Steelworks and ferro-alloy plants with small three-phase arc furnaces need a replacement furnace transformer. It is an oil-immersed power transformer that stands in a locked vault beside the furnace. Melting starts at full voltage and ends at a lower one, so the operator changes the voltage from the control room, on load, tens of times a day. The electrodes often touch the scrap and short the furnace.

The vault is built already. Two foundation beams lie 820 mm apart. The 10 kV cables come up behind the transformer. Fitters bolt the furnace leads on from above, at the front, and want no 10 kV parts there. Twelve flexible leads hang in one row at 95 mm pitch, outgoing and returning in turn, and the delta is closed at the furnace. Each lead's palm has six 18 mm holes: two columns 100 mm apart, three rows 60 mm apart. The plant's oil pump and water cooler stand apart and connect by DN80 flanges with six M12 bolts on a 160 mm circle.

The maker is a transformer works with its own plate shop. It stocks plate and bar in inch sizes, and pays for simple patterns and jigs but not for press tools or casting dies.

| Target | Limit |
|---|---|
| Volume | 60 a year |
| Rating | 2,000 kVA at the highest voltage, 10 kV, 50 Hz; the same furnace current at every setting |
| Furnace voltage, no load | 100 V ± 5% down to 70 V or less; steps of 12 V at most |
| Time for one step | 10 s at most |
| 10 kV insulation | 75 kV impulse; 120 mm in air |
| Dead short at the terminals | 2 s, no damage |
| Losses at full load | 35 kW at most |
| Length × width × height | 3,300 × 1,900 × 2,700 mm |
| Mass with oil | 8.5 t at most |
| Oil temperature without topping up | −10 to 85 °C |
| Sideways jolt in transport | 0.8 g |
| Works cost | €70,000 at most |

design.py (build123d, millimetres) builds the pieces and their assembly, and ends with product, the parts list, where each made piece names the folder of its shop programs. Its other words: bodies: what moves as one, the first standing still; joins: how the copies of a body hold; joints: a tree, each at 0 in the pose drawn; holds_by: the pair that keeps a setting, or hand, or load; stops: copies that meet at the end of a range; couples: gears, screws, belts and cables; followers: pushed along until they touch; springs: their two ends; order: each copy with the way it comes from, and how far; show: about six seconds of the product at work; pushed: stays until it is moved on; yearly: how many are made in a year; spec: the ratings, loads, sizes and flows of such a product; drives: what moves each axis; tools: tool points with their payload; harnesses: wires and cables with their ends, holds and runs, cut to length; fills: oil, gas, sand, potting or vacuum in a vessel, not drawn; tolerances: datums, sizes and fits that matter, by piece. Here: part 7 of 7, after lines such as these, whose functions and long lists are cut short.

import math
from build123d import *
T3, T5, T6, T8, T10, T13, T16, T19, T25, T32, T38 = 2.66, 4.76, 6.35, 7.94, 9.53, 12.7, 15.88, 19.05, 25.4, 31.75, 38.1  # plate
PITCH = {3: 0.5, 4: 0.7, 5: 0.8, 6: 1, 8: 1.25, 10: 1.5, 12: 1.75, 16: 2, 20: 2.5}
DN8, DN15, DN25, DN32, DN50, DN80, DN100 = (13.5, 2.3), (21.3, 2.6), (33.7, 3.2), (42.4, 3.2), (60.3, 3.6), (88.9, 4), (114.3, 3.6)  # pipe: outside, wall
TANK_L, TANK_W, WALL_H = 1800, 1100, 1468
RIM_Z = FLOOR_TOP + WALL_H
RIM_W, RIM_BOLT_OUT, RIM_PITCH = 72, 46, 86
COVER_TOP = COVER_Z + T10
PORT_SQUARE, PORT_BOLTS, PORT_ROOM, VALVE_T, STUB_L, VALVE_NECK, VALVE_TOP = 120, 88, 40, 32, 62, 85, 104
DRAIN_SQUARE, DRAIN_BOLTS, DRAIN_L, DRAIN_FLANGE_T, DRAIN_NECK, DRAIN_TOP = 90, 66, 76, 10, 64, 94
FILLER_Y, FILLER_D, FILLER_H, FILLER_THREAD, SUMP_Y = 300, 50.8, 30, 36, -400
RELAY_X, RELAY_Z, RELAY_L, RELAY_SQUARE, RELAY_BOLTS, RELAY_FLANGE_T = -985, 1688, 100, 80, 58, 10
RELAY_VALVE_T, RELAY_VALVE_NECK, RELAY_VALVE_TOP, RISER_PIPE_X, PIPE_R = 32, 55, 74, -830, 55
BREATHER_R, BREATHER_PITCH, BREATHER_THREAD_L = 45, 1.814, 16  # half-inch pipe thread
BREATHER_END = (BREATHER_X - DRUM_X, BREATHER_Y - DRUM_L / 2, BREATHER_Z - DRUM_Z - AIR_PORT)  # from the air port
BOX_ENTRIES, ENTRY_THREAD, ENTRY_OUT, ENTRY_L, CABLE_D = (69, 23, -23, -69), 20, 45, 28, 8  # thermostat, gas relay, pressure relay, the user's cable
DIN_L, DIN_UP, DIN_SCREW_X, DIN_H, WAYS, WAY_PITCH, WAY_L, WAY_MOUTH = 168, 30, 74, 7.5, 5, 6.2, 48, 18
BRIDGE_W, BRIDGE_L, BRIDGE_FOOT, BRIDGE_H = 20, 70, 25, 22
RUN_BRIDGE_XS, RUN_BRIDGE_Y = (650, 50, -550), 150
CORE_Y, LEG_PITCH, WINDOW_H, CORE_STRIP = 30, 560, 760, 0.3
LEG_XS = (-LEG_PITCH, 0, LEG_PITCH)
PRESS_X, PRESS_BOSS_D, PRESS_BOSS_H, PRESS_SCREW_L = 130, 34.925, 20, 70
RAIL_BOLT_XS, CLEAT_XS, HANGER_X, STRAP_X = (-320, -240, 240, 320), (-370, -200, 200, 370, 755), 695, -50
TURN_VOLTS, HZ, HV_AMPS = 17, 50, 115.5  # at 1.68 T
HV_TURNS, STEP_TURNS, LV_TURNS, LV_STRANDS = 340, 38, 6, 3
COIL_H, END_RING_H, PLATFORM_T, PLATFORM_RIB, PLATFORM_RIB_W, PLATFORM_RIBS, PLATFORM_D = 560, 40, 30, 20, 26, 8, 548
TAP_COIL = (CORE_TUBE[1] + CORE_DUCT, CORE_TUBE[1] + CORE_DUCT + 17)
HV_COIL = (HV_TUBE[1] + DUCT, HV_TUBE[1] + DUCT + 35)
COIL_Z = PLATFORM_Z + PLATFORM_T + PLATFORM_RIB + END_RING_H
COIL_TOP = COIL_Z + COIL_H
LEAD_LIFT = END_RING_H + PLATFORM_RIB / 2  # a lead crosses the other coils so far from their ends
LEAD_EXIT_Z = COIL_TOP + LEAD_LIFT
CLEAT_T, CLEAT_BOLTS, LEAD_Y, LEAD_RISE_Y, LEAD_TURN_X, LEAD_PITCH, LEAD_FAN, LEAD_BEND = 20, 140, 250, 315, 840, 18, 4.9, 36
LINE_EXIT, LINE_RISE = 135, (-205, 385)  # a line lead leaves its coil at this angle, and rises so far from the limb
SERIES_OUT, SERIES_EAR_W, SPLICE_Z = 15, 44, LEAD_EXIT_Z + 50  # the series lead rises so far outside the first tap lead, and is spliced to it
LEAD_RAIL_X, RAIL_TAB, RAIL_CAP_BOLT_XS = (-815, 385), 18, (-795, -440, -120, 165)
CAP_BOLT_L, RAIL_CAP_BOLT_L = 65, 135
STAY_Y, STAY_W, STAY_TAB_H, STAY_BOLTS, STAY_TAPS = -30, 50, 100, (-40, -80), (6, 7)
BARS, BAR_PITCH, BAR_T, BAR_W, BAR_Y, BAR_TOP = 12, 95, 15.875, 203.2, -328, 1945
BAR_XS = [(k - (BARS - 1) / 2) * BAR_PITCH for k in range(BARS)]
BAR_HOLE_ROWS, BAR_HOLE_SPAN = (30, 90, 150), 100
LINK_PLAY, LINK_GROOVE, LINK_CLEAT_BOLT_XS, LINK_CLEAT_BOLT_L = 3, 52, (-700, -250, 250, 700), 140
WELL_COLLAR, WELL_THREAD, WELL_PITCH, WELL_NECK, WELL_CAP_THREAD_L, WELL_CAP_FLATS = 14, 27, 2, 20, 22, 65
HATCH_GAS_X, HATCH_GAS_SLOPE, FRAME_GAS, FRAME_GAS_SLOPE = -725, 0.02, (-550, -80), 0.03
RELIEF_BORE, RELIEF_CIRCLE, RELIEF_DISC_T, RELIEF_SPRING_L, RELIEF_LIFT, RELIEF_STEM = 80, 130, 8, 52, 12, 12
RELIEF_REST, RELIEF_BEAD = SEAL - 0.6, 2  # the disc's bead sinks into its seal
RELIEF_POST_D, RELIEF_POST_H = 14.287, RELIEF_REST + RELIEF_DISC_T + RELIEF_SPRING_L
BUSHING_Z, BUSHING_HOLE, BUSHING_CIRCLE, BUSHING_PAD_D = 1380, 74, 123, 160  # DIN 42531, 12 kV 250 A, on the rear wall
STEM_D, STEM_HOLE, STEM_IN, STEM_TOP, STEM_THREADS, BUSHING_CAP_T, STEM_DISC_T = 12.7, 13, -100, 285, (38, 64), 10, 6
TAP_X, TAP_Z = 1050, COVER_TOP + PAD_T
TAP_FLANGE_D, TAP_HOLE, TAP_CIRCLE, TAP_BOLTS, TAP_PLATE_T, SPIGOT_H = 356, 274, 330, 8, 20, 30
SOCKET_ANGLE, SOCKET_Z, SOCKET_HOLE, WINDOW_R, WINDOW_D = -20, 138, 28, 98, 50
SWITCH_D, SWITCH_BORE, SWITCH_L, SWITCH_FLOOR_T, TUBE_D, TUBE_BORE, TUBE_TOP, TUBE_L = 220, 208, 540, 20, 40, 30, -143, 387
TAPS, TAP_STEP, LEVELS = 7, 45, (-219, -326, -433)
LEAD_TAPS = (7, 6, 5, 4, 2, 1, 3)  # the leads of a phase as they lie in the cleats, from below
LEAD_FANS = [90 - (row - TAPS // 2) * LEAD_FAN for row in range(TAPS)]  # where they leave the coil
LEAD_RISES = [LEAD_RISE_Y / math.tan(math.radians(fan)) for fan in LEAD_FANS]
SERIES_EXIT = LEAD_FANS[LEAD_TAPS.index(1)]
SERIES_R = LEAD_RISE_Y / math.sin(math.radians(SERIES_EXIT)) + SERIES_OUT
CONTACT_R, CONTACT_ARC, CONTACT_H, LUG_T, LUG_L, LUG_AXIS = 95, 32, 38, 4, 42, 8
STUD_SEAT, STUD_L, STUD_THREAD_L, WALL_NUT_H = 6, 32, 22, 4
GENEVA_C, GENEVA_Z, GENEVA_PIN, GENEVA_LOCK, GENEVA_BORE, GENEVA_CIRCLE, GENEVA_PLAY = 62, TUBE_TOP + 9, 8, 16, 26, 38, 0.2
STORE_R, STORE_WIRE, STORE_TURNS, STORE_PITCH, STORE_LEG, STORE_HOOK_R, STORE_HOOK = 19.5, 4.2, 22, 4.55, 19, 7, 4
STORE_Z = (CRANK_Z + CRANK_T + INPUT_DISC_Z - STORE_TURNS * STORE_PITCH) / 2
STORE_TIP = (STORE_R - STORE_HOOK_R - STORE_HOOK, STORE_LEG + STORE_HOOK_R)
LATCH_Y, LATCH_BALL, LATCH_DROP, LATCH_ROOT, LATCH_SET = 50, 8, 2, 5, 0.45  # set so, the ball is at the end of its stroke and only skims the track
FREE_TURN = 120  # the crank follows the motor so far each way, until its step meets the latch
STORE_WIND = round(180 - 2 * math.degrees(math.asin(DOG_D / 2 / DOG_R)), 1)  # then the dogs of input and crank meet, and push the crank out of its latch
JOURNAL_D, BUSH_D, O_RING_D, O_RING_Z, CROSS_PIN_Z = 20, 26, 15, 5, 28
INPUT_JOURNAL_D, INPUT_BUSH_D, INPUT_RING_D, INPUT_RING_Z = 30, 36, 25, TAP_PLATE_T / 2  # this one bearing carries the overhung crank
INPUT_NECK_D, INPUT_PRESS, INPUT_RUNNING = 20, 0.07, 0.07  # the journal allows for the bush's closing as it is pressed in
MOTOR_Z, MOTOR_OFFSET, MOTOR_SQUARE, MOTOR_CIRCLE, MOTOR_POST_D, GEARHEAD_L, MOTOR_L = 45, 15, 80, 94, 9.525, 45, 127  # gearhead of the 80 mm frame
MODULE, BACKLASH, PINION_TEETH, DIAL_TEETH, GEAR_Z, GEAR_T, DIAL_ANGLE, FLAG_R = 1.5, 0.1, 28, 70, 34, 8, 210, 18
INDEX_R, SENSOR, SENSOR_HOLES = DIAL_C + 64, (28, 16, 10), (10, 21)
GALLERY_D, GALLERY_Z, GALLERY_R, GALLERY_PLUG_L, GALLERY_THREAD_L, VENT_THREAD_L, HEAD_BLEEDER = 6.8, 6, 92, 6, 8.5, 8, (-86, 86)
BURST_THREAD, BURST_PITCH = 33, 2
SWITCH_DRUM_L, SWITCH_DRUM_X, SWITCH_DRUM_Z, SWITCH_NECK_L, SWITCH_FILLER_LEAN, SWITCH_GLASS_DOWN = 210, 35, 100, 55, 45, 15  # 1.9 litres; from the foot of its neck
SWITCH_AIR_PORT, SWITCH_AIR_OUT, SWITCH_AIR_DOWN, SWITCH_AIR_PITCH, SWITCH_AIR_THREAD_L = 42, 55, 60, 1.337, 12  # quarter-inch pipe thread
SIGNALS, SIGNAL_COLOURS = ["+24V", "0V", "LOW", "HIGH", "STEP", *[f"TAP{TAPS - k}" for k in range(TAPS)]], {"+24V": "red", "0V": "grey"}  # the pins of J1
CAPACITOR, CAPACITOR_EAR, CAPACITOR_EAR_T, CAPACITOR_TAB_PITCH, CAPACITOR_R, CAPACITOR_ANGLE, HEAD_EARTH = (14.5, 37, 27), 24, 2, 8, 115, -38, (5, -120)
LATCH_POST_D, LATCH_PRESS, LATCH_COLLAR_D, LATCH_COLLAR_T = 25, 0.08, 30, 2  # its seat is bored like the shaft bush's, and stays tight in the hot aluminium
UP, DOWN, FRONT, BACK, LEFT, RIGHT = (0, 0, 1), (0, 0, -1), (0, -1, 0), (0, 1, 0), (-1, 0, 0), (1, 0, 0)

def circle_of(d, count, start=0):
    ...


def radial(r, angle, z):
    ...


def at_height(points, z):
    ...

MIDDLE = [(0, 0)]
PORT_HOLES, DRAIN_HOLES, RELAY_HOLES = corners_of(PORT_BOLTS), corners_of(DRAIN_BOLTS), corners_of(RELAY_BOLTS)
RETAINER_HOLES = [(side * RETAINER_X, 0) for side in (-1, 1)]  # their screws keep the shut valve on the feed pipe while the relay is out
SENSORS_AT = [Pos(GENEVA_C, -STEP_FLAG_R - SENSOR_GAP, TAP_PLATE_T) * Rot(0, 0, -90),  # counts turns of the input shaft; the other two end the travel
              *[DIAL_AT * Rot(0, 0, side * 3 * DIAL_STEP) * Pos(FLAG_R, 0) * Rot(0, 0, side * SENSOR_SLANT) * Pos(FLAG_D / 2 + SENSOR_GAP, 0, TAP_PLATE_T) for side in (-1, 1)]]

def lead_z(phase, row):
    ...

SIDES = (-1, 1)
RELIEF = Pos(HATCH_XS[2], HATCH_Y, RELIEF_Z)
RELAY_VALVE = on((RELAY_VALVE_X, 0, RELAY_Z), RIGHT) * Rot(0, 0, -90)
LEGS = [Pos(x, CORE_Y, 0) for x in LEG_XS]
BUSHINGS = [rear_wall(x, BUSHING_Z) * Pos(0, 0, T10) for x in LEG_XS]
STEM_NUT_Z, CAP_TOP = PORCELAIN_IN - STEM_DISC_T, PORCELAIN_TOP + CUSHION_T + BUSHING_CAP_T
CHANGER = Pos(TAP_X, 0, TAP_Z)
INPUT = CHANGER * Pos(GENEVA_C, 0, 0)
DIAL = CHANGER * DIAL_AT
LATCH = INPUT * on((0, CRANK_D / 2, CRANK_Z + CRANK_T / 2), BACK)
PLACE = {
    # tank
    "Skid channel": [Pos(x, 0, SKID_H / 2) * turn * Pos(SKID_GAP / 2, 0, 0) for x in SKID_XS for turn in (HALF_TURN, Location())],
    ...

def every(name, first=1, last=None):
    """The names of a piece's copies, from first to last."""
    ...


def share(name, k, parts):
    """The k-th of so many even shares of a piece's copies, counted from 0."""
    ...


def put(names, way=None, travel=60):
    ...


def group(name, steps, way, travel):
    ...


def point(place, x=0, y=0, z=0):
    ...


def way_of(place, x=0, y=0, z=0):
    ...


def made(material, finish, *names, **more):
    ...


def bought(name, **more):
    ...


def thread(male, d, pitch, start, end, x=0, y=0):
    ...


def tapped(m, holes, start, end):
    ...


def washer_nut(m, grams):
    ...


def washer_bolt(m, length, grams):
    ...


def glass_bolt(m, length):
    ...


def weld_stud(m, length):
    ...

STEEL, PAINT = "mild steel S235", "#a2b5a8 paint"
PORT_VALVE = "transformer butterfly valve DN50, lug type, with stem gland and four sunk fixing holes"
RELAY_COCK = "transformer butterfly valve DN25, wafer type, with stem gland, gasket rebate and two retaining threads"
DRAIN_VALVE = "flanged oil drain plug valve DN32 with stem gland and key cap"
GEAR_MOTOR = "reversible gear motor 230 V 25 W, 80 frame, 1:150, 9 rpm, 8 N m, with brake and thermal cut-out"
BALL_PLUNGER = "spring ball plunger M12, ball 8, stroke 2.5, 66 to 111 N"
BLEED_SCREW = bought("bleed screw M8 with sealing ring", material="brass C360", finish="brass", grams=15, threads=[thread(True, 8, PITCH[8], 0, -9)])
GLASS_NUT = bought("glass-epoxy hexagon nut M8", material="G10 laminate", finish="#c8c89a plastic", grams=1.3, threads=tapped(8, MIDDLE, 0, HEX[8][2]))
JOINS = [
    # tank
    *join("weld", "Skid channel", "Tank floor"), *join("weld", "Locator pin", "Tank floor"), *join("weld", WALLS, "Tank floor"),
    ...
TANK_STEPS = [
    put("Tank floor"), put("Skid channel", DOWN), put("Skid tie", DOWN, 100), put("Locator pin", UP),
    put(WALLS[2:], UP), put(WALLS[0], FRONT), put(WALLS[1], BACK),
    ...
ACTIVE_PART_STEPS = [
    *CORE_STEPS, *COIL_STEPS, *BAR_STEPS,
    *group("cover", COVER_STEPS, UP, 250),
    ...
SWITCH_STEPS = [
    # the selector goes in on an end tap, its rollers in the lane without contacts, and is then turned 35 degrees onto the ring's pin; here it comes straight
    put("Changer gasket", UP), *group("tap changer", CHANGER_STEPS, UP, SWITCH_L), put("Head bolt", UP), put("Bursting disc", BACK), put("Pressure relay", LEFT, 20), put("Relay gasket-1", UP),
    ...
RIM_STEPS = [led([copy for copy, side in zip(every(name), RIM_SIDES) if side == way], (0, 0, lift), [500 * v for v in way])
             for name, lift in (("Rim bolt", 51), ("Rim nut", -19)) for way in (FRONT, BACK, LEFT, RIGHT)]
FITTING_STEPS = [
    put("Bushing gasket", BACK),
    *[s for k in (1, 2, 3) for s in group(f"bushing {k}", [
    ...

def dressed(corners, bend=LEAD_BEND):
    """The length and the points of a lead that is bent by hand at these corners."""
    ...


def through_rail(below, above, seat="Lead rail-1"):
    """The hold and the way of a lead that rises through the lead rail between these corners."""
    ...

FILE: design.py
def tap_lead(phase, row):
    """Paper-wrapped cable: up through the end ring, out between the platform's ribs, up through the rail, along the cleats, round the clamp's end and to its stud."""
    number, x, z = LEAD_TAPS[row], LEG_XS[phase], lead_z(phase, row)
    start, rise, y = LEGS[phase] * radial(sum(TAP_COIL) / 2, LEAD_FANS[row], COIL_TOP), (x + LEAD_RISES[row], CORE_Y + LEAD_RISE_Y), CORE_Y + LEAD_Y
    k = phase * TAPS + number
    lug = PLACE["Tap lug"][k - 1]
    near, far = SWITCH_D / 2 + WALL_NUT_H + LUG_AXIS, SWITCH_D / 2 + 61
    around = {1: [(LEAD_TURN_X, far), (TAP_X - 60, far)], 2: [(LEAD_TURN_X, near)], 3: [(LEAD_TURN_X, 20)],
              4: [(LEAD_TURN_X, 170)], 5: [(LEAD_TURN_X, 36)], 6: [(LEAD_TURN_X, -near)], 7: [(LEAD_TURN_X, -far), (TAP_X - 60, -far)]}[number]
    cleats = {f"cleat {j + 1}": {"by": f"Lead cleat-{j + 1}", "at": [at, y, z], "along": RIGHT} for j, at in enumerate(CLEAT_XS) if at > x}
    xs = [hold["at"][0] for hold in cleats.values()]
    below, above = [point(start), point(start, y=LEAD_LIFT), (*rise, LEAD_EXIT_Z)], [(*rise, z), (rise[0] + 70, y, z), (xs[0] - CLEAT_T / 2, y, z)]
    via, splice = ["coil"], (round(rise[0], 2), rise[1], SPLICE_Z)
    if number == 1:
        via, below = ["coil", *dressed([*below, splice]), "splice"], [splice]
    rail, first = through_rail(below, above) if x < LEAD_RAIL_X[1] else ({}, dressed(below + above))
    via += first
    for name, a, b in zip(cleats, xs, xs[1:]):
        via += [name, b - a]
    last = [(xs[-1] + CLEAT_T / 2, y, z), (LEAD_TURN_X, y, z)]
    if number in STAY_TAPS:
        via += [list(cleats)[-1], *dressed([*last, (LEAD_TURN_X, STAY_Y + CLEAT_T / 2, z)])]
        cleats["stay"], last = {"by": "Lead stay-1", "at": [LEAD_TURN_X, STAY_Y, z], "along": FRONT}, [(LEAD_TURN_X, STAY_Y - CLEAT_T / 2, z)]
    last += [*at_height(around, z), point(lug, LUG_L + 45, 0, LUG_AXIS), point(lug, LUG_L, 0, LUG_AXIS)]
    name = f"{'ABC'[phase]}{number}"
    lead = {"name": f"Tap lead {name}", "after": f"Tap lug nut-{k}", "holds": {**rail, **cleats},
            "ends": {"coil": {"on": f"Tap winding-{phase + 1}", "by": "lead", "at": point(start), "out": UP},
                     "stud": {"on": f"Contact stud-{k}", "drawn": f"Tap lug-{k}", "by": "ring M8", "fitted_in_place": True,  # crimped on the dressed lead's free end
                              "at": point(lug, LUG_L, 0, LUG_AXIS), "out": way_of(lug, x=1)}},
            "runs": [{"via": [*via, list(cleats)[-1], *dressed(last), "stud"], "dressed": True}],
            "wires": [[name, "coil.1", "stud.1", f"{70 if number == 1 else 50} mm2 brown", round(HV_AMPS * HV_TURNS / (HV_TURNS + (number - 1) * STEP_TURNS), 1)]]}
    return with_series_lead(lead, phase, splice) if number == 1 else lead


def line_lead(phase):
    """From the top disc out between the platform's ribs, up through the rail, and from the side to its bushing; only the lug and its nut are left for the hatch."""
    leg, lug, name = LEGS[phase], PLACE["Line lug"][phase], "ABC"[phase]
    start, end = leg * radial(sum(HV_COIL) / 2, LINE_EXIT, COIL_TOP), point(lug, LUG_L, 0, LUG_AXIS)
    below = [point(start), point(start, y=LEAD_LIFT), point(leg, LINE_RISE[0], -LINE_RISE[0], LEAD_EXIT_Z), point(leg, *LINE_RISE, LEAD_EXIT_Z)]
    rail, via = through_rail(below, [point(leg, *LINE_RISE, BUSHING_Z), point(lug, LUG_L + 70, 0, LUG_AXIS), end], "Inner rail cap-1")
    return {"name": f"Line lead {name}", "after": "Inner rail cap-1", "holds": rail,
            "ends": {"coil": {"on": f"HV winding-{phase + 1}", "by": "lead", "at": point(start), "out": UP},
                     "stem": {"on": f"Bushing stem-{phase + 1}", "drawn": f"Line lug-{phase + 1}", "by": "ring M12", "after": f"Line lug-{phase + 1}", "at": end, "out": way_of(lug, x=1)}},
            "runs": [{"via": ["coil", *via, "stem"], "dressed": True}], "wires": [[name, "coil.1", "stem.1", "70 mm2 brown", HV_AMPS]]}

def with_series_lead(lead, phase, splice):
    """All ends of the tap winding lie at its top. The HV winding's lower end comes out between the platform's ribs, rises through the top ring's ear, and joins the first tap lead."""
    leg, net = LEGS[phase], f"{'ABC'[phase]}1"
    start = leg * radial(sum(HV_COIL) / 2, SERIES_EXIT, COIL_Z)
    foot, ear = [point(leg * radial(SERIES_R, SERIES_EXIT, z)) for z in (COIL_Z - LEAD_LIFT, COIL_TOP + END_RING_H / 2)]
    via = ["HV", *dressed([point(start), point(start, y=-LEAD_LIFT), foot, (*ear[:2], COIL_TOP)]), "ear", round(math.dist(ear, splice)) + 2, "splice"]
    return {**lead, "holds": {**lead["holds"], "ear": {"by": f"LV top ring-{phase + 1}", "at": ear, "along": UP}}, "runs": [*lead["runs"], {"via": via, "dressed": True}],
            "ends": {**lead["ends"], "HV": {"on": f"HV winding-{phase + 1}", "by": "lead", "at": point(start), "out": DOWN}, "splice": {"by": "splice", "at": splice, "along": UP}},
            "wires": [[net, f"{end}.1", "splice.1", "70 mm2 brown", HV_AMPS] for end in ("HV", "coil", "stud")]}


def head_harness():
    """Under the hood: the socket feeds the motor by way of its capacitor, and takes the signals of the position board."""
    at = lambda x, y, z: point(CHANGER, x, y, z)
    back, capacitor, nut = PLACE["Control socket"][0] * Pos(0, 0, -16), PLACE["Motor capacitor"][0], PLACE["Earth nut"][0]
    pins = circle_of(8, 4) + circle_of(20, len(SIGNALS))
    wires = [[net, start, end, f"0.75 mm2 {colour}", 0.3] for net, start, end, colour in (
        ("RAISE", "socket.1", "capacitor.1", "black"), ("RAISE", "capacitor.2", "motor.1", "black"), ("LOWER", "socket.2", "capacitor.3", "brown"),
        ("LOWER", "capacitor.4", "motor.2", "brown"), ("N", "socket.3", "motor.3", "blue"), ("PE", "socket.4", "earth.1", "green-yellow"), ("PE", "earth.1", "motor.4", "green-yellow"),
        ("PE", "earth.1", "hood.1", "green-yellow"))]
    wires += [[net, f"socket.{k + 4}", f"board.{k}", f"AWG24 {SIGNAL_COLOURS.get(net, 'white')}", 0.05] for k, net in enumerate(SIGNALS, 1)]
    return {"name": "Tap drive", "after": "Cross pin-2", "wires": wires,
            "ends": {"socket": {"on": "Control socket-1", "by": "solder", "at": point(back), "out": way_of(back, z=-1), "pins": {str(k + 1): point(back, *p) for k, p in enumerate(pins)}},
                     "motor": {"on": "Motor case-1", "by": "lead", "at": at(GENEVA_C - MOTOR_SQUARE / 4, MOTOR_OFFSET - MOTOR_SQUARE / 2, 70), "out": FRONT},
                     "capacitor": {"on": "Motor capacitor-1", "by": "spade 4.8", "at": point(capacitor, z=CAPACITOR[2]), "out": UP, "row": way_of(capacitor, y=1), "pitch": CAPACITOR_TAB_PITCH},
                     "earth": {"on": "Earth screw-1", "by": "ring M4", "at": point(PLACE["Earth screw"][0]), "out": RIGHT, "row": UP},
                     "hood": {"on": "Earth screw-2", "by": "ring M4", "at": point(nut), "out": DOWN, "row": way_of(nut, z=1)},
                     "board": {"board": "Position board-1", "ref": "J1"}},
            "holds": {"fork": {"at": at(45, -80, 105), "along": UP}, "branch": {"at": at(118, 0, 125), "along": BACK}},
            # the loop round the motor slips over it, so that the hood can be lifted off and laid aside
            "runs": [["socket", 65, "branch"], ["hood", 110, "branch"],
                     {"via": ["branch", 350, at(110, 60, 135), at(62, 75, 135), at(8, 45, 135), at(5, -20, 135), at(35, -70, 135), "fork"], "cover": "braid"},
                     ["motor", 70, "fork"], ["capacitor", 75, "fork"], ["earth", 115, at(42, -110, 45), "fork"], ["board", 85, "fork"]]}


def switch_lead(k):
    """A proximity switch's own lead, cut to length and plugged into the position board."""
    net, length, over = [("STEP", 90, (52, -80, 48)), ("LOW", 105, (-112, 12, 52)), ("HIGH", 105, (-50, -108, 50))][k]
    place = PLACE["Position sensor"][k]
    return {"name": f"{net.title()} switch", "after": "Cross pin-2", "runs": [["switch", length, point(CHANGER, *over), "board"]],
            "ends": {"switch": {"on": f"Position sensor-{k + 1}", "by": "lead", "at": point(place, SENSOR[0], 0, SENSOR[2] / 2), "out": way_of(place, x=1)},
                     "board": {"board": "Position board-1", "ref": f"J{k + 2}", "keyed": "marked sleeves"}},
            "wires": [[name, f"switch.{j}", f"board.{j}", f"AWG24 {SIGNAL_COLOURS.get(name, 'white')}", 0.02] for j, name in enumerate(("+24V", "0V", net), 1)]}


def protection_harness():
    """From thermostat, gas relay and pressure relay over the rim, down the end wall, and from below into the marshalling box."""
    units, x = ("oil", "gas", "switch"), -TANK_L / 2 - RIM_W
    blocks, glands, bridges = PLACE["Terminal block"], PLACE["Cable gland"], PLACE["Cable bridge"]
    cores = (("ALARM+", "brown"), ("ALARM", "black"), ("TRIP+", "grey"), ("TRIP", "blue"))
    return {"name": "Protection", "after": "Cable gland-1",
            "ends": {"oil": {"on": "Oil thermostat-1", "by": "lead", "at": point(PLACE["Oil thermostat"][0], -65, 0, 58), "out": FRONT},
                     "switch": {"on": "Pressure relay-1", "by": "lead", "at": point(PLACE["Pressure relay"][0], z=80), "out": LEFT},
                     "gas": {"on": "Gas relay-1", "by": "lead", "at": point(PLACE["Gas relay"][0], 77, 84), "out": BACK},
                     **{f"{unit} block": {"on": f"Terminal block-{k + 1}", "by": "ferrule", "at": point(blocks[k], 0, -WAY_L / 2, WAY_MOUTH), "out": DOWN, "row": BACK,
                                          "pitch": WAY_PITCH, "fitted_in_place": True} for k, unit in enumerate(units)}},
            "holds": {**{name: {"tie": f"Cable bridge-{k + 1}", "at": point(bridges[k], z=BRIDGE_H + lift), "along": way_of(bridges[k], y=1)}
                         for k, (name, lift) in enumerate((("upper", CABLE_D), ("lower", CABLE_D), ("cover", CABLE_D / 2), ("loop", CABLE_D), *[(f"run {k}", CABLE_D / 2) for k in (1, 2, 3)]))},
                      **{f"{unit} gland": {"by": f"Cable gland-{k + 1}", "at": point(glands[k], z=10), "along": UP} for k, unit in enumerate(units)}},
            "runs": [["oil", 150, "cover", 470, [x + 50, 290, COVER_TOP + 30], [x - 30, 280, COVER_TOP - 10], [x, 220, RIM_Z - 90], "upper"],
                     ["gas", 485, [RELAY_X, 165, RELAY_Z + 40], [x - 20, 180, RIM_Z], "upper"], ["upper", 260, "lower", 120, "loop"],
                     ["switch", 305, [840, 185, COVER_TOP + 35], "run 1", 606, "run 2", 606, "run 3", 725, [HATCH_GAS_X, RUN_BRIDGE_Y, COVER_TOP + 52], [x + 50, 205, COVER_TOP + 30],
                      [x - 30, 210, COVER_TOP - 10], [x, 200, RIM_Z - 90], "upper"],
                     ["loop", 112, "oil gland", 140, "oil block"], ["loop", 145, "gas gland", 140, "gas block"], ["loop", 186, "switch gland", 140, "switch block"]],
            "cables": [{"kind": "5x1 cable", "d": CABLE_D, "from": unit, "to": f"{unit} block",
                        "cores": [*[[f"{unit.upper()} {net}", str(k + 1), str(k + 1), colour, 0.5] for k, (net, colour) in enumerate(cores)], ["PE", "5", "5", "green-yellow", 0]]}
                       for unit in units]}


def tap_change(step, way):
    """The crank runs up to the latch; the motor winds the spring; the dogs push the crank free; it flies and throws the selector one tap on; both finish the turn."""
    phases = ((FREE_TURN, 0, 0.25), (FREE_TURN + STORE_WIND, STORE_WIND, 0.3), (FREE_TURN + STORE_WIND + 6, STORE_WIND, 0.1),
              (FREE_TURN + STORE_WIND + 10, 0, 0.15), (360, 0, 0.15))
    return [{"move": {"tap drive": 360 * step + way * turn, "energy store": -way * wound_up}, "seconds": seconds, "steady": True} for turn, wound_up, seconds in phases]


# Hand valves, which the friction of their stem glands keeps set: name, fixed and moving copy, frame
VALVES = [*[(f"{'outlet' if k < 3 else 'return'} valve {k % 3 + 1}", f"Port valve body-{k + 1}", f"Port valve disc-{k + 1}", at) for k, at in enumerate(PLACE["Port valve body"])],
          ("relay valve", "Relay valve body-1", "Relay valve disc-1", RELAY_VALVE),
          ("drain valve", "Drain valve body-1", "Drain valve plug-1", PLACE["Drain valve body"][0])]
TAP_TRAVEL = TAPS // 2  # steps each way from the middle tap, on which it is drawn

product = {
    "name": "Oil-immersed furnace transformer, 2000 kVA",
    "yearly": 60,
    "pieces": {
        **made(STEEL, PAINT, "Skid channel", "Skid tie", "Tank floor", "Locator pin", "Front wall", "Rear wall", "Left wall", "Right wall", "Pocket side", "Pocket strip",
               "Pocket end", "Pocket floor", "Tank rim", "Stiffener", "Deep stiffener", "Short stiffener", "Stiffener end", "Deep stiffener end", "Lifting hook",
               "Plate holder", "Instrument pad", "Tapped boss", "Port stub", "Tank flange", "Port flange", "Header pipe", "Header flange", "Header blank", "Drain stub", "Drain flange", "Drain blank",
               "Tank cover", "Cross rib", "Long rib", "Cover lug", "Hanger block", "Hanger post", "Hatch pad", "Hatch plate", "Changer pad", "Relief seat",
               "Conservator shell", "Conservator back", "Conservator ring", "Conservator lug", "Gauge plate", "Gauge frame", "Front bracket", "Rear bracket", "Feed pipe", "Riser pipe", "Relay flange",
               "End hatch pad", "Hatch link pipe", "Hatch gas pipe", "Frame gas pipe", "Bracket foot", "Feed flange", "Gauge spacer", "Switch drum", "Switch drum neck", "Switch drum back",
               "Gasket stop", "Bushing pad", "Stay tab", "Box body", "Box roof", "Box floor", "Box frame", "Box lid", "Cable bridge", "Pipe stay"),
        **made(STEEL, PAINT, "Thermometer well", threads=[thread(True, WELL_THREAD, WELL_PITCH, WELL_COLLAR + 2 * WELL_PITCH, WELL_COLLAR + WELL_NECK)]),
        **made(STEEL, PAINT, "Filler neck", threads=[thread(False, FILLER_THREAD, 1.5, 0, FILLER_H)]),
        **made(STEEL, PAINT, "Switch drum end", threads=[thread(False, FILLER_THREAD, 1.5, 0, T10, 0, -SWITCH_GLASS_DOWN)]),
        **made(STEEL, PAINT, "Switch breather pipe", threads=[thread(True, DN8[0], SWITCH_AIR_PITCH, -SWITCH_AIR_DOWN, SWITCH_AIR_THREAD_L - SWITCH_AIR_DOWN, SWITCH_AIR_OUT)]),
        **made(STEEL, PAINT, "Breather pipe", threads=[thread(True, DN15[0], BREATHER_PITCH, BREATHER_END[2], BREATHER_END[2] + BREATHER_THREAD_L, *BREATHER_END[:2])]),
        **made(STEEL, "#d8d8cc paint", "Core foot", "Tie bar", "Tie pin", "Lower clamp", "Upper clamp", "Clamp gusset", "Press shoe", "Cleat tab", "Switch ring"),
        **made(STEEL, "#d8d8cc paint", "Press boss", threads=tapped(16, MIDDLE, 0, PRESS_BOSS_H)),
        **made("stainless steel 304", PAINT, "Terminal frame"),
        **made("stainless steel 304", "stainless steel", "Rating plate", "Relief post", "Relief bridge", "Relief spring"),
        **made("aluminium 6061-T6", "aluminium", "Relief disc", "Bushing clamp", "Motor post", "Board post"),
        **made("aluminium 6061-T6", "aluminium", "Well cap", threads=[thread(False, WELL_THREAD, WELL_PITCH, 0, WELL_CAP_THREAD_L)]),
        **made("aluminium A356", PAINT, "Head plate"),
        **made("aluminium 3003-H14", "#3f7058 paint", "Hood"),
        **made("aluminium 3003-H14", PAINT, "Relief hood"),
        **made("rubber NBR", "black rubber", "Rim gasket", "Port gasket", "Header gasket", "Drain gasket", "Hatch gasket", "Relief seal", "Conservator gasket", "Gauge gasket",
               "Relay gasket", "Board gasket", "Bar gasket", "Bushing gasket", "Stem seal", "Changer gasket", "Socket gasket", "Box gasket", "Bar collar"),
        **made("borosilicate glass 3.3", "clear", "Gauge glass"),
        **made("acrylic", "clear", "Dial window"),
        **made("grain-oriented electrical steel", "steel", "Core yoke", "Top yoke", "Outer limb", "Centre limb"),
        **made("copper winding", "#b5763c plastic", "Tap winding", "HV winding", "LV winding"),
        **made("insulation winding", "#b89660 plastic", "Core cylinder", "HV cylinder", "LV cylinder"),
        **made("insulation winding", "#c8c89a plastic", "Limb band", "Yoke band"),
        **made("pressboard", "#b89660 plastic", "Foot pad", "Tie strip"),
        **made("vulcanised fibre", "#8a3a2a plastic", "Clamp cushion", "Cap washer"),
        **made("laminated pressboard", "#b89660 plastic", "Clamp board", "Tap end ring", "HV end ring", "LV end ring", "LV top ring", "Coil platform", "Riser rail",
               "Riser comb", "Front link cleat", "Rear link cleat", "Link rail", "Lead rail", "Inner rail cap", "Outer rail cap"),
        **made("densified wood", "beech", "Lead cleat", "Cleat cap", "Lead stay", "Stay cap"),
        **made("copper ETP", "copper", "Earth strap", "Frame bond", "Rim bond", "Riser bar", "End riser bar", "Terminal bar", "Star bar", "Resistor strap"),
        **made("laminated busbar copper", "copper", "Cranked link", "Straight link"),
        **made("copper ETP", "silver", "Contact plunger"),
        **made("tungsten-copper contact", "silver", "Fixed contact", "Contact roller"),
        **made("copper CuCr1Zr", "silver", "Roller axle"),
        **made("copper CuCr1Zr", "silver", "Contact stud", threads=[thread(True, 8, PITCH[8], STUD_L - STUD_THREAD_L, STUD_L)]),
        **made("brass C360", "brass", "Bar flange", "Bushing cap", "Contact arm", "Dial pinion", "Dial wheel"),
        **made("brass C360", "brass", "Bushing stem", threads=[thread(True, 12, PITCH[12], 0, STEM_THREADS[0]), thread(True, 12, PITCH[12], STEM_TOP - STEM_IN - STEM_THREADS[1], STEM_TOP - STEM_IN)]),
        **made("brass C360", "tin", "Gland plate"),
        **made("brass C260", "brass", "Hood label", "Stem key"),
        **made("G10 laminate", "#c4ccc2 plastic", "Terminal board", "Switch floor", "Stem disc"),
        **made("filament-wound GRP", "#a8a060 plastic", "Switch cylinder", "Switch tube", "Suction tube"),
        **made("porcelain", "#5a2c1c plastic", "Bushing porcelain"),
        **made("steel C45", "steel", "Input shaft", "Main shaft", "Latch post", "Dial post"),
        **made("alloy steel 42CrMo4", "steel", "Geneva wheel", "Geneva crank"),
        **made("bronze CuSn12", "bronze", "Shaft bush", "Input bush"),
        **made("spring steel", "steel", "Store spring", "Contact spring"),
        **made("FR4", "green plastic", "Position board"),
        "Plate screw": bought("ISO7045 M4x8"),
        "Earth washer": bought("ISO7089 M12"),
        "Earth bolt": bought("ISO4017 M12x16"),
        "Port valve body": bought(PORT_VALVE, material="cast iron", finish=PAINT, grams=2700, threads=tapped(12, PORT_HOLES, -VALVE_T / 2, VALVE_T / 2)),
        "Port valve disc": bought(PORT_VALVE, material="stainless steel 304", finish=PAINT, grams=200),
        "Valve screw": bought("ISO4762 M10x35"),
        "Port bolt": bought("ISO4017 M12x30", finish=PAINT),
        "Header bolt": bought("ISO4017 M12x45"),
        "Header nut": bought("ISO4032 M12"),
        "Drain valve body": bought(DRAIN_VALVE, material="cast iron", finish=PAINT, grams=2100, threads=tapped(8, DRAIN_HOLES, DRAIN_L / 2 - DRAIN_FLANGE_T, DRAIN_L / 2)),
        "Drain valve plug": bought(DRAIN_VALVE, material="brass CW617N", finish=PAINT, grams=1200),
        "Drain bolt": bought("ISO4017 M8x25", finish=PAINT),
        "Drain blank bolt": bought("ISO4017 M8x20", finish=PAINT),
        "Rim bolt": bought("ISO4017 M12x50"),
        "Rim nut": washer_nut(12, 21),
        "Oil thermostat": bought("liquid-expansion dial thermometer, self-powered, with alarm contact 85 C and trip contact 95 C", material="aluminium A380", finish="grey paint", grams=700,
                                 threads=[thread(False, WELL_THREAD, WELL_PITCH, 0, WELL_CAP_THREAD_L)]),
        "Hatch bolt": bought("ISO4017 M10x30"),
        "Relief seat bolt": bought("ISO4017 M10x40"),
        "Bridge bolt": bought("ISO4017 M8x80"),
        "Bleed screw": BLEED_SCREW,
        "Gauge plate bolt": bought("ISO4017 M8x20", finish=PAINT),
        "Gauge stud": weld_stud(6, 25),
        "Gauge nut": bought("ISO4032 M6"),
        "Bracket stud": weld_stud(12, 35),
        "Bracket nut": washer_nut(12, 21),
        "Filler plug": bought("screw plug DIN 910 M36x1.5 with sealing ring", material=STEEL, finish="zinc steel", grams=190, threads=[thread(True, FILLER_THREAD, 1.5, 0, -16)]),
        "Sump plug": bought("screw plug M12 with sealing ring", material=STEEL, finish="zinc steel", grams=25, threads=[thread(True, 12, PITCH[12], 0, -12)]),
        "Relay valve body": bought(RELAY_COCK, material="cast iron", finish=PAINT, grams=1100, threads=tapped(8, RETAINER_HOLES, -RELAY_VALVE_T / 2, RELAY_VALVE_T / 2)),
        "Relay valve disc": bought(RELAY_COCK, material="stainless steel 304", finish=PAINT, grams=120),
        "Gas relay": bought("gas relay DN25 with alarm and trip contacts, own terminal head", material="aluminium A356", finish=PAINT, grams=2400,
                            threads=[t for side in SIDES for t in tapped(8, RELAY_HOLES, side * RELAY_L / 2, side * (RELAY_L / 2 - RELAY_FLANGE_T))]),
        "Relay bolt": bought("ISO4017 M8x25"),
        "Relay valve bolt": bought("ISO4017 M8x55"),
        "Breather": bought("silica gel breather 1 kg with oil cup, 1/2 inch", material="aluminium A380", finish="grey paint", grams=2300, threads=[thread(False, DN15[0], BREATHER_PITCH, 0, 15)]),
        "Lid screw": bought("ISO7045 M6x12"),
        "DIN rail": bought("slotted DIN rail 35 x 7.5", material="galvanised steel DX51D", finish="zinc steel", grams=55),
        "DIN rail screw": bought("ISO7045 M5x8"),
        "Terminal block": bought("rail terminal block 4 mm2, 4 ways and earth, 500 V, with screw clamp foot", material="PA6 V0", finish="grey plastic", grams=60),
        "Cable gland": bought("cable gland M20x1.5 for 6 to 12 mm", material="brass C360", finish="nickel", grams=40, threads=[thread(True, ENTRY_THREAD, 1.5, 0, -8)]),
        "Entry plug": bought("blanking plug M20x1.5 with sealing ring", material="PA6", finish="grey plastic", grams=8, threads=[thread(True, ENTRY_THREAD, 1.5, 0, -8)]),
        "Foot bolt": bought("ISO4017 M16x30"),
        "Yoke rod": bought("ROD M20x340"),
        "Yoke nut": washer_nut(20, 80),
        "Press nut": bought("ISO4032 M16"),
        "Press screw": bought("ISO4017 M16x70"),
        "Strap bolt": bought("ISO4017 M8x16"),
        "Hanger stud": bought("ROD M20x80"),
        "Hanger nut": bought("ISO7040 M20"),
        "Cleat bolt": washer_bolt(10, 35, 35),
        "Cap bolt": glass_bolt(8, CAP_BOLT_L),
        "Rail cap bolt": glass_bolt(8, RAIL_CAP_BOLT_L),
        "Cap nut": GLASS_NUT,
        "Comb bolt": glass_bolt(8, CAP_BOLT_L),
        "Link cleat bolt": glass_bolt(8, LINK_CLEAT_BOLT_L),
        "Link cleat nut": GLASS_NUT,
        "Rail bolt": washer_bolt(10, 35, 35),
        "Link bolt": bought("ISO4017 M16x50"),
        "Link nut": washer_nut(16, 46),
        "Board bolt": bought("ISO4017 M10x40"),
        "Gland bolt": bought("ISO4017 M8x50"),
        "Bushing stud": weld_stud(10, 50),
        "Bushing nut": bought("ISO4032 M10"),
        "Line lug": bought("crimp cable lug DIN 46235 M12, 70 mm2", material="copper ETP", finish="tin", grams=55),
        "Line lug nut": washer_nut(12, 21),
        "Stem nut": bought("ISO4032 M12", material="brass C360", finish="brass"),
        "Head bolt": bought("ISO4017 M10x30"),
        "Hood screw": bought("ISO7045 M6x10"),
        "Label rivet": bought("RIVET 3x3.5"),
        "Control socket": bought("circular panel socket M28, 16 poles, 250 V 5 A", material="aluminium A380", finish="dark grey paint", grams=90, threads=[thread(True, SOCKET_HOLE, 1.5, 0, -16)]),
        "Socket nut": bought("lock nut M28x1.5", material="brass C360", finish="brass", grams=16, threads=[thread(False, SOCKET_HOLE, 1.5, 0, 5)]),
        "Switch vent": bought("air release plug M12", material="brass C360", finish=PAINT, grams=70, threads=[thread(True, 12, PITCH[12], 0, -VENT_THREAD_L)]),
        "Sight glass": bought("oil sight glass M36x1.5 with sealing ring", material="aluminium 6061-T6", finish="aluminium", grams=45, threads=[thread(True, FILLER_THREAD, 1.5, 0, -9)]),
        "Switch breather": bought("silica gel breather 0.1 kg with oil cup, 1/4 inch", material="aluminium A380", finish="grey paint", grams=350,
                                  threads=[thread(False, DN8[0], SWITCH_AIR_PITCH, 0, 10)]),
        "Bursting disc": bought("screw-in bursting disc M33x2 with sealing ring, 150 kPa", material="stainless steel 304", finish="stainless steel", grams=160,
                                threads=[thread(True, BURST_THREAD, BURST_PITCH, 0, -12)]),
        "Pressure relay": bought("oil pressure relay M20x1.5 with sealing ring, 35 kPa, alarm and trip contacts", material="aluminium A380", finish="grey paint", grams=220,
                                 threads=[thread(True, ENTRY_THREAD, 1.5, 0, -12)]),
        "Gallery plug": bought("ISO4026 M8x6", finish=PAINT),
        "Suction screw": BLEED_SCREW,
        "Hood O-ring": bought("ORING 290x3", material="rubber NBR"),
        "Dial magnet": bought("rod magnet NdFeB 4 x 10", finish="nickel", grams=1),
        "Board screw": bought("ISO4762 M3x12"),
        "Motor capacitor": bought("motor run capacitor 2 uF 450 V with ear and four tabs 4.8", material="PBT-GF30 V0", finish="black plastic", grams=25),
        "Capacitor screw": bought("ISO7045 M4x10"),
        "Earth lock washer": bought("serrated lock washer DIN 6798 A 4.3", material="spring steel", finish="zinc steel", grams=0.2),
        "Earth screw": bought("ISO7045 M4x10"),
        "Earth nut": bought("ISO4032 M4"),
        "Shaft O-ring": bought("ORING 15x3", material="rubber NBR"),
        "Input O-ring": bought("ORING 25x3", material="rubber NBR"),
        "Motor case": bought(GEAR_MOTOR, material="aluminium A380", finish="dark grey paint", grams=2300),
        "Motor shaft": bought(GEAR_MOTOR, material="steel C45", finish="steel", grams=40),
        "Motor screw": bought("ISO4762 M5x80"),
        "Cross pin": bought("ISO2338 4x30"),
        "Spring pin": bought("ISO2338 4x14"),
        "Release dog": bought("ISO2338 8x70", material="hardened shaft steel"),
        "Crank pin": bought("ISO2338 8x20", material="hardened shaft steel"),
        "Crank damper": bought("two-way wrap-spring slip bush 16 x 26 x 20, 0.5 N m in oil", material="spring steel", finish="steel", grams=42),
        "Keeper washer": bought("wide washer ISO 7093, 6.4 x 18 x 1.6", material="mild steel S235", finish="zinc steel", grams=2.8),
        "Keeper screw": bought("ISO4762 M6x12"),
        "Latch body": bought(BALL_PLUNGER, material="steel C45", finish="blackened steel", grams=16, threads=[thread(True, 12, PITCH[12], 0, 26)]),
        "Latch ball": bought(BALL_PLUNGER, material="bearing steel 100Cr6", finish="steel", grams=2),
        "Wheel screw": bought("ISO4762 M6x16"),
        "Dial flag": bought("ISO2338 6x20"),
        "Index pin": bought("ISO2338 4x12"),
        "Position sensor": bought("inductive proximity switch 24 V, range 2 mm, 28 x 16 x 10, with lead", material="PBT-GF30", finish="black plastic", grams=15),
        "Sensor screw": bought("ISO4762 M3x16"),
        "Tap lug": bought("crimp cable lug DIN 46235 M8, 50 or 70 mm2", material="copper ETP", finish="tin", grams=45),
        "Wall nut": bought("ISO4035 M8", material="brass C360", finish="brass"),
        "Tap lug nut": washer_nut(8, 7),
        "Ring pin": bought("ISO2338 6x24"),
        "Drive pin": bought("ISO2338 6x40"),
        "Arm pin": bought("ISO2338 6x60"),
        "Plunger pin": bought("ISO2338 3x18"),
        "Contact sleeve": bought("press-in louvred contact sleeve for a 12 mm rod, silvered, 300 A", material="brass C360", finish="silver", grams=7),
        "Transition resistor": bought("wire-wound pulse resistor 4.7 ohm, 4 kJ", material="porcelain", finish="#7a4a2a paint", grams=70),
    },
    "bodies": {
        "tank": ["Tank floor-1"],
        "input": ["Input shaft-1", "Motor shaft-1", "Cross pin-2", "Input O-ring-1", "Store spring-1", *share("Spring pin", 0, 2), "Release dog-1", "Keeper washer-1", "Keeper screw-1"],
        "crank": ["Geneva crank-1", "Crank damper-1", *every("Crank pin"), *share("Spring pin", 1, 2), "Release dog-2"],
        "selector": ["Cross pin-1", "Shaft O-ring-1", *[copy for name in (
            "Main shaft", "Geneva wheel", "Wheel screw", "Dial pinion", "Switch tube", "Drive pin", "Contact arm", "Arm pin", "Contact plunger", "Contact spring",
            "Contact sleeve", "Contact roller", "Roller axle", "Plunger pin", "Star bar", "Transition resistor", "Resistor strap") for copy in every(name)]],
        "dial": ["Dial wheel-1", "Dial flag-1", "Dial magnet-1"],
        "latch": ["Latch ball-1"],
        "relief disc": ["Relief disc-1"],
        **{name: [moving] for name, _, moving, _ in VALVES},
    },
    "joins": JOINS,
    "tolerances": {name: {"features": [{"at": [d / 2, 0, TAP_PLATE_T / 2], "size": "h7"}]}
                   for name, d in (("Latch post", BUSH_D + LATCH_PRESS), ("Input bush", INPUT_BUSH_D + INPUT_PRESS))},
    "joints": [
        {"name": "tap drive", "type": "hinge", "on": "tank", "moves": "input", "at": point(INPUT), "axis": UP, "range": [-360 * TAP_TRAVEL, 360 * TAP_TRAVEL]},
        {"name": "energy store", "type": "hinge", "on": "input", "moves": "crank", "at": point(INPUT), "axis": UP, "range": [-STORE_WIND, STORE_WIND]},
        {"name": "tap selector", "type": "hinge", "on": "tank", "moves": "selector", "at": point(CHANGER), "axis": UP, "range": [-TAP_STEP * TAP_TRAVEL, TAP_STEP * TAP_TRAVEL]},
        {"name": "tap dial", "type": "hinge", "on": "tank", "moves": "dial", "at": point(DIAL), "axis": UP},
        {"name": "latch", "type": "slide", "on": "tank", "moves": "latch", "at": point(LATCH), "axis": BACK, "range": [0, LATCH_DROP + 0.2]},
        {"name": "relief valve", "type": "slide", "on": "tank", "moves": "relief disc", "at": point(RELIEF), "axis": UP, "range": [0, RELIEF_LIFT], "holds_by": "load"},
        *[{"name": name, "type": "hinge", "on": "tank", "moves": name, "at": point(at), "axis": way_of(at, y=1), "range": [0, 90], "holds_by": [fixed, moving]}
          for name, fixed, moving, at in VALVES],
    ],
    "stops": [
        *[{"joint": "energy store", "at": side * STORE_WIND, "between": every("Release dog")} for side in SIDES],
        {"joint": "relief valve", "at": 0, "between": ["Relief disc-1", "Relief seal-1"]},
        {"joint": "relief valve", "at": RELIEF_LIFT, "between": ["Relief disc-1", "Relief bridge-1"]},
        *[{"joint": name, "at": end, "between": [moving, fixed]} for name, fixed, moving, _ in VALVES for end in (0, 90)],
    ],
    "followers": [
        {"joint": "tap selector", "between": ["Geneva wheel-1", *every("Crank pin"), "Geneva crank-1"], "pushed": True},
        {"joint": "latch", "between": ["Latch ball-1", "Geneva crank-1"], "toward": -1},
    ],
    "couples": [{"follows": "tap dial", "drive": "tap selector", "ratio": -PINION_TEETH / DIAL_TEETH, "between": ["Dial wheel-1", "Dial pinion-1"]}],
    "springs": [{"copy": "Relief spring-1", "from": ["relief disc", point(RELIEF, z=RELIEF_REST + RELIEF_DISC_T)], "to": ["tank", point(RELIEF, z=RELIEF_POST_H)]},
                {"copy": "Store spring-1", "from": ["crank", point(INPUT, STORE_TIP[0], -STORE_TIP[1], STORE_Z)],
                 "to": ["input", point(INPUT, *STORE_TIP, STORE_Z + STORE_TURNS * STORE_PITCH)]}],
    "drives": [{"joint": "tap drive", "by": ["Motor case-1", "Motor shaft-1"], "rated": 8, "peak": 8, "speed": 54, "brake": True}],
    "tools": [{"on": f"Terminal bar-{k + 1}", "at": [BAR_XS[k], BAR_Y, BAR_TOP - BAR_HOLE_ROWS[1]], "payload_kg": 20} for k in (0, BARS - 1)],
    "fills": [{"in": "Tank floor-1", "of": "mineral oil", "litres": 2330}, {"in": "Conservator shell-1", "of": "mineral oil", "litres": 80},
              {"in": "Switch cylinder-1", "of": "mineral oil", "litres": 15.5}, {"in": "Switch drum-1", "of": "mineral oil", "litres": 0.6}],
    "harnesses": [*[tap_lead(phase, row) for phase in range(3) for row in range(TAPS)], *map(line_lead, range(3)),
                  head_harness(), *map(switch_lead, range(len(SENSORS_AT))), protection_harness()],
    "order": [*TANK_STEPS, put("Rim gasket", UP), *group("active part", ACTIVE_PART_STEPS, UP, 1550),
              put("Rim bond", BACK), *RIM_STEPS, *SWITCH_STEPS, *FITTING_STEPS],
    "show": [
        *[move for k in range(TAP_TRAVEL) for move in tap_change(k, 1)],
        {"move": {name: 90 for name, *_ in VALVES}, "seconds": 1},
        {"move": {name: 0 for name, *_ in VALVES}, "seconds": 1},
        {"move": {"relief valve": RELIEF_LIFT}, "seconds": 0.3},
        {"move": {"relief valve": 0}, "seconds": 0.3},
        *[move for k in range(TAP_TRAVEL, 0, -1) for move in tap_change(k, -1)],
    ],
    "spec": {
        "grams": 7400000,
        "volts": 10000, "amps": 115.5, "hz": 50, "ka": 1.7, "bil_kv": 75, "watts_lost": 30000, "cooling": "OFWF",
        "loads": [{"in": "Front wall-1", "bar": 0.55}, {"in": "Conservator shell-1", "bar": 0.5}, {"in": "Header pipe-1", "bar": 2}],
        "flows": [{"of": "mineral oil", "bar": 0.3, "in": point(valves[0][3], z=-reach), "out": point(valves[0][3], z=reach),
                   "open": {name: open_at for name, *_ in valves}, "shut": {name: 90 - open_at for name, *_ in valves}}
                  for valves, reach, open_at in ((VALVES[:3], 70, 0), (VALVES[6:7], 25, 0), (VALVES[7:], 36, 90))],
        # DIN 42531 has one seat for 12 to 36 kV
        "mates": [["Bushing pad-2", "tank hole 24/250", point(BUSHINGS[1]), BACK], ["Bushing porcelain-2", "bushing 24/250", point(BUSHINGS[1]), BACK],
                  ["Bushing stem-2", "stud M12", point(BUSHINGS[1], z=CAP_TOP), BACK], ["Line lug-2", "lug M12"], ["Tap lug-1", "lug M8"],
                  ["DIN rail-1", "DIN rail"], ["Terminal block-1", "DIN foot"], ["Cable gland-1", "gland M20"]],
    },
}
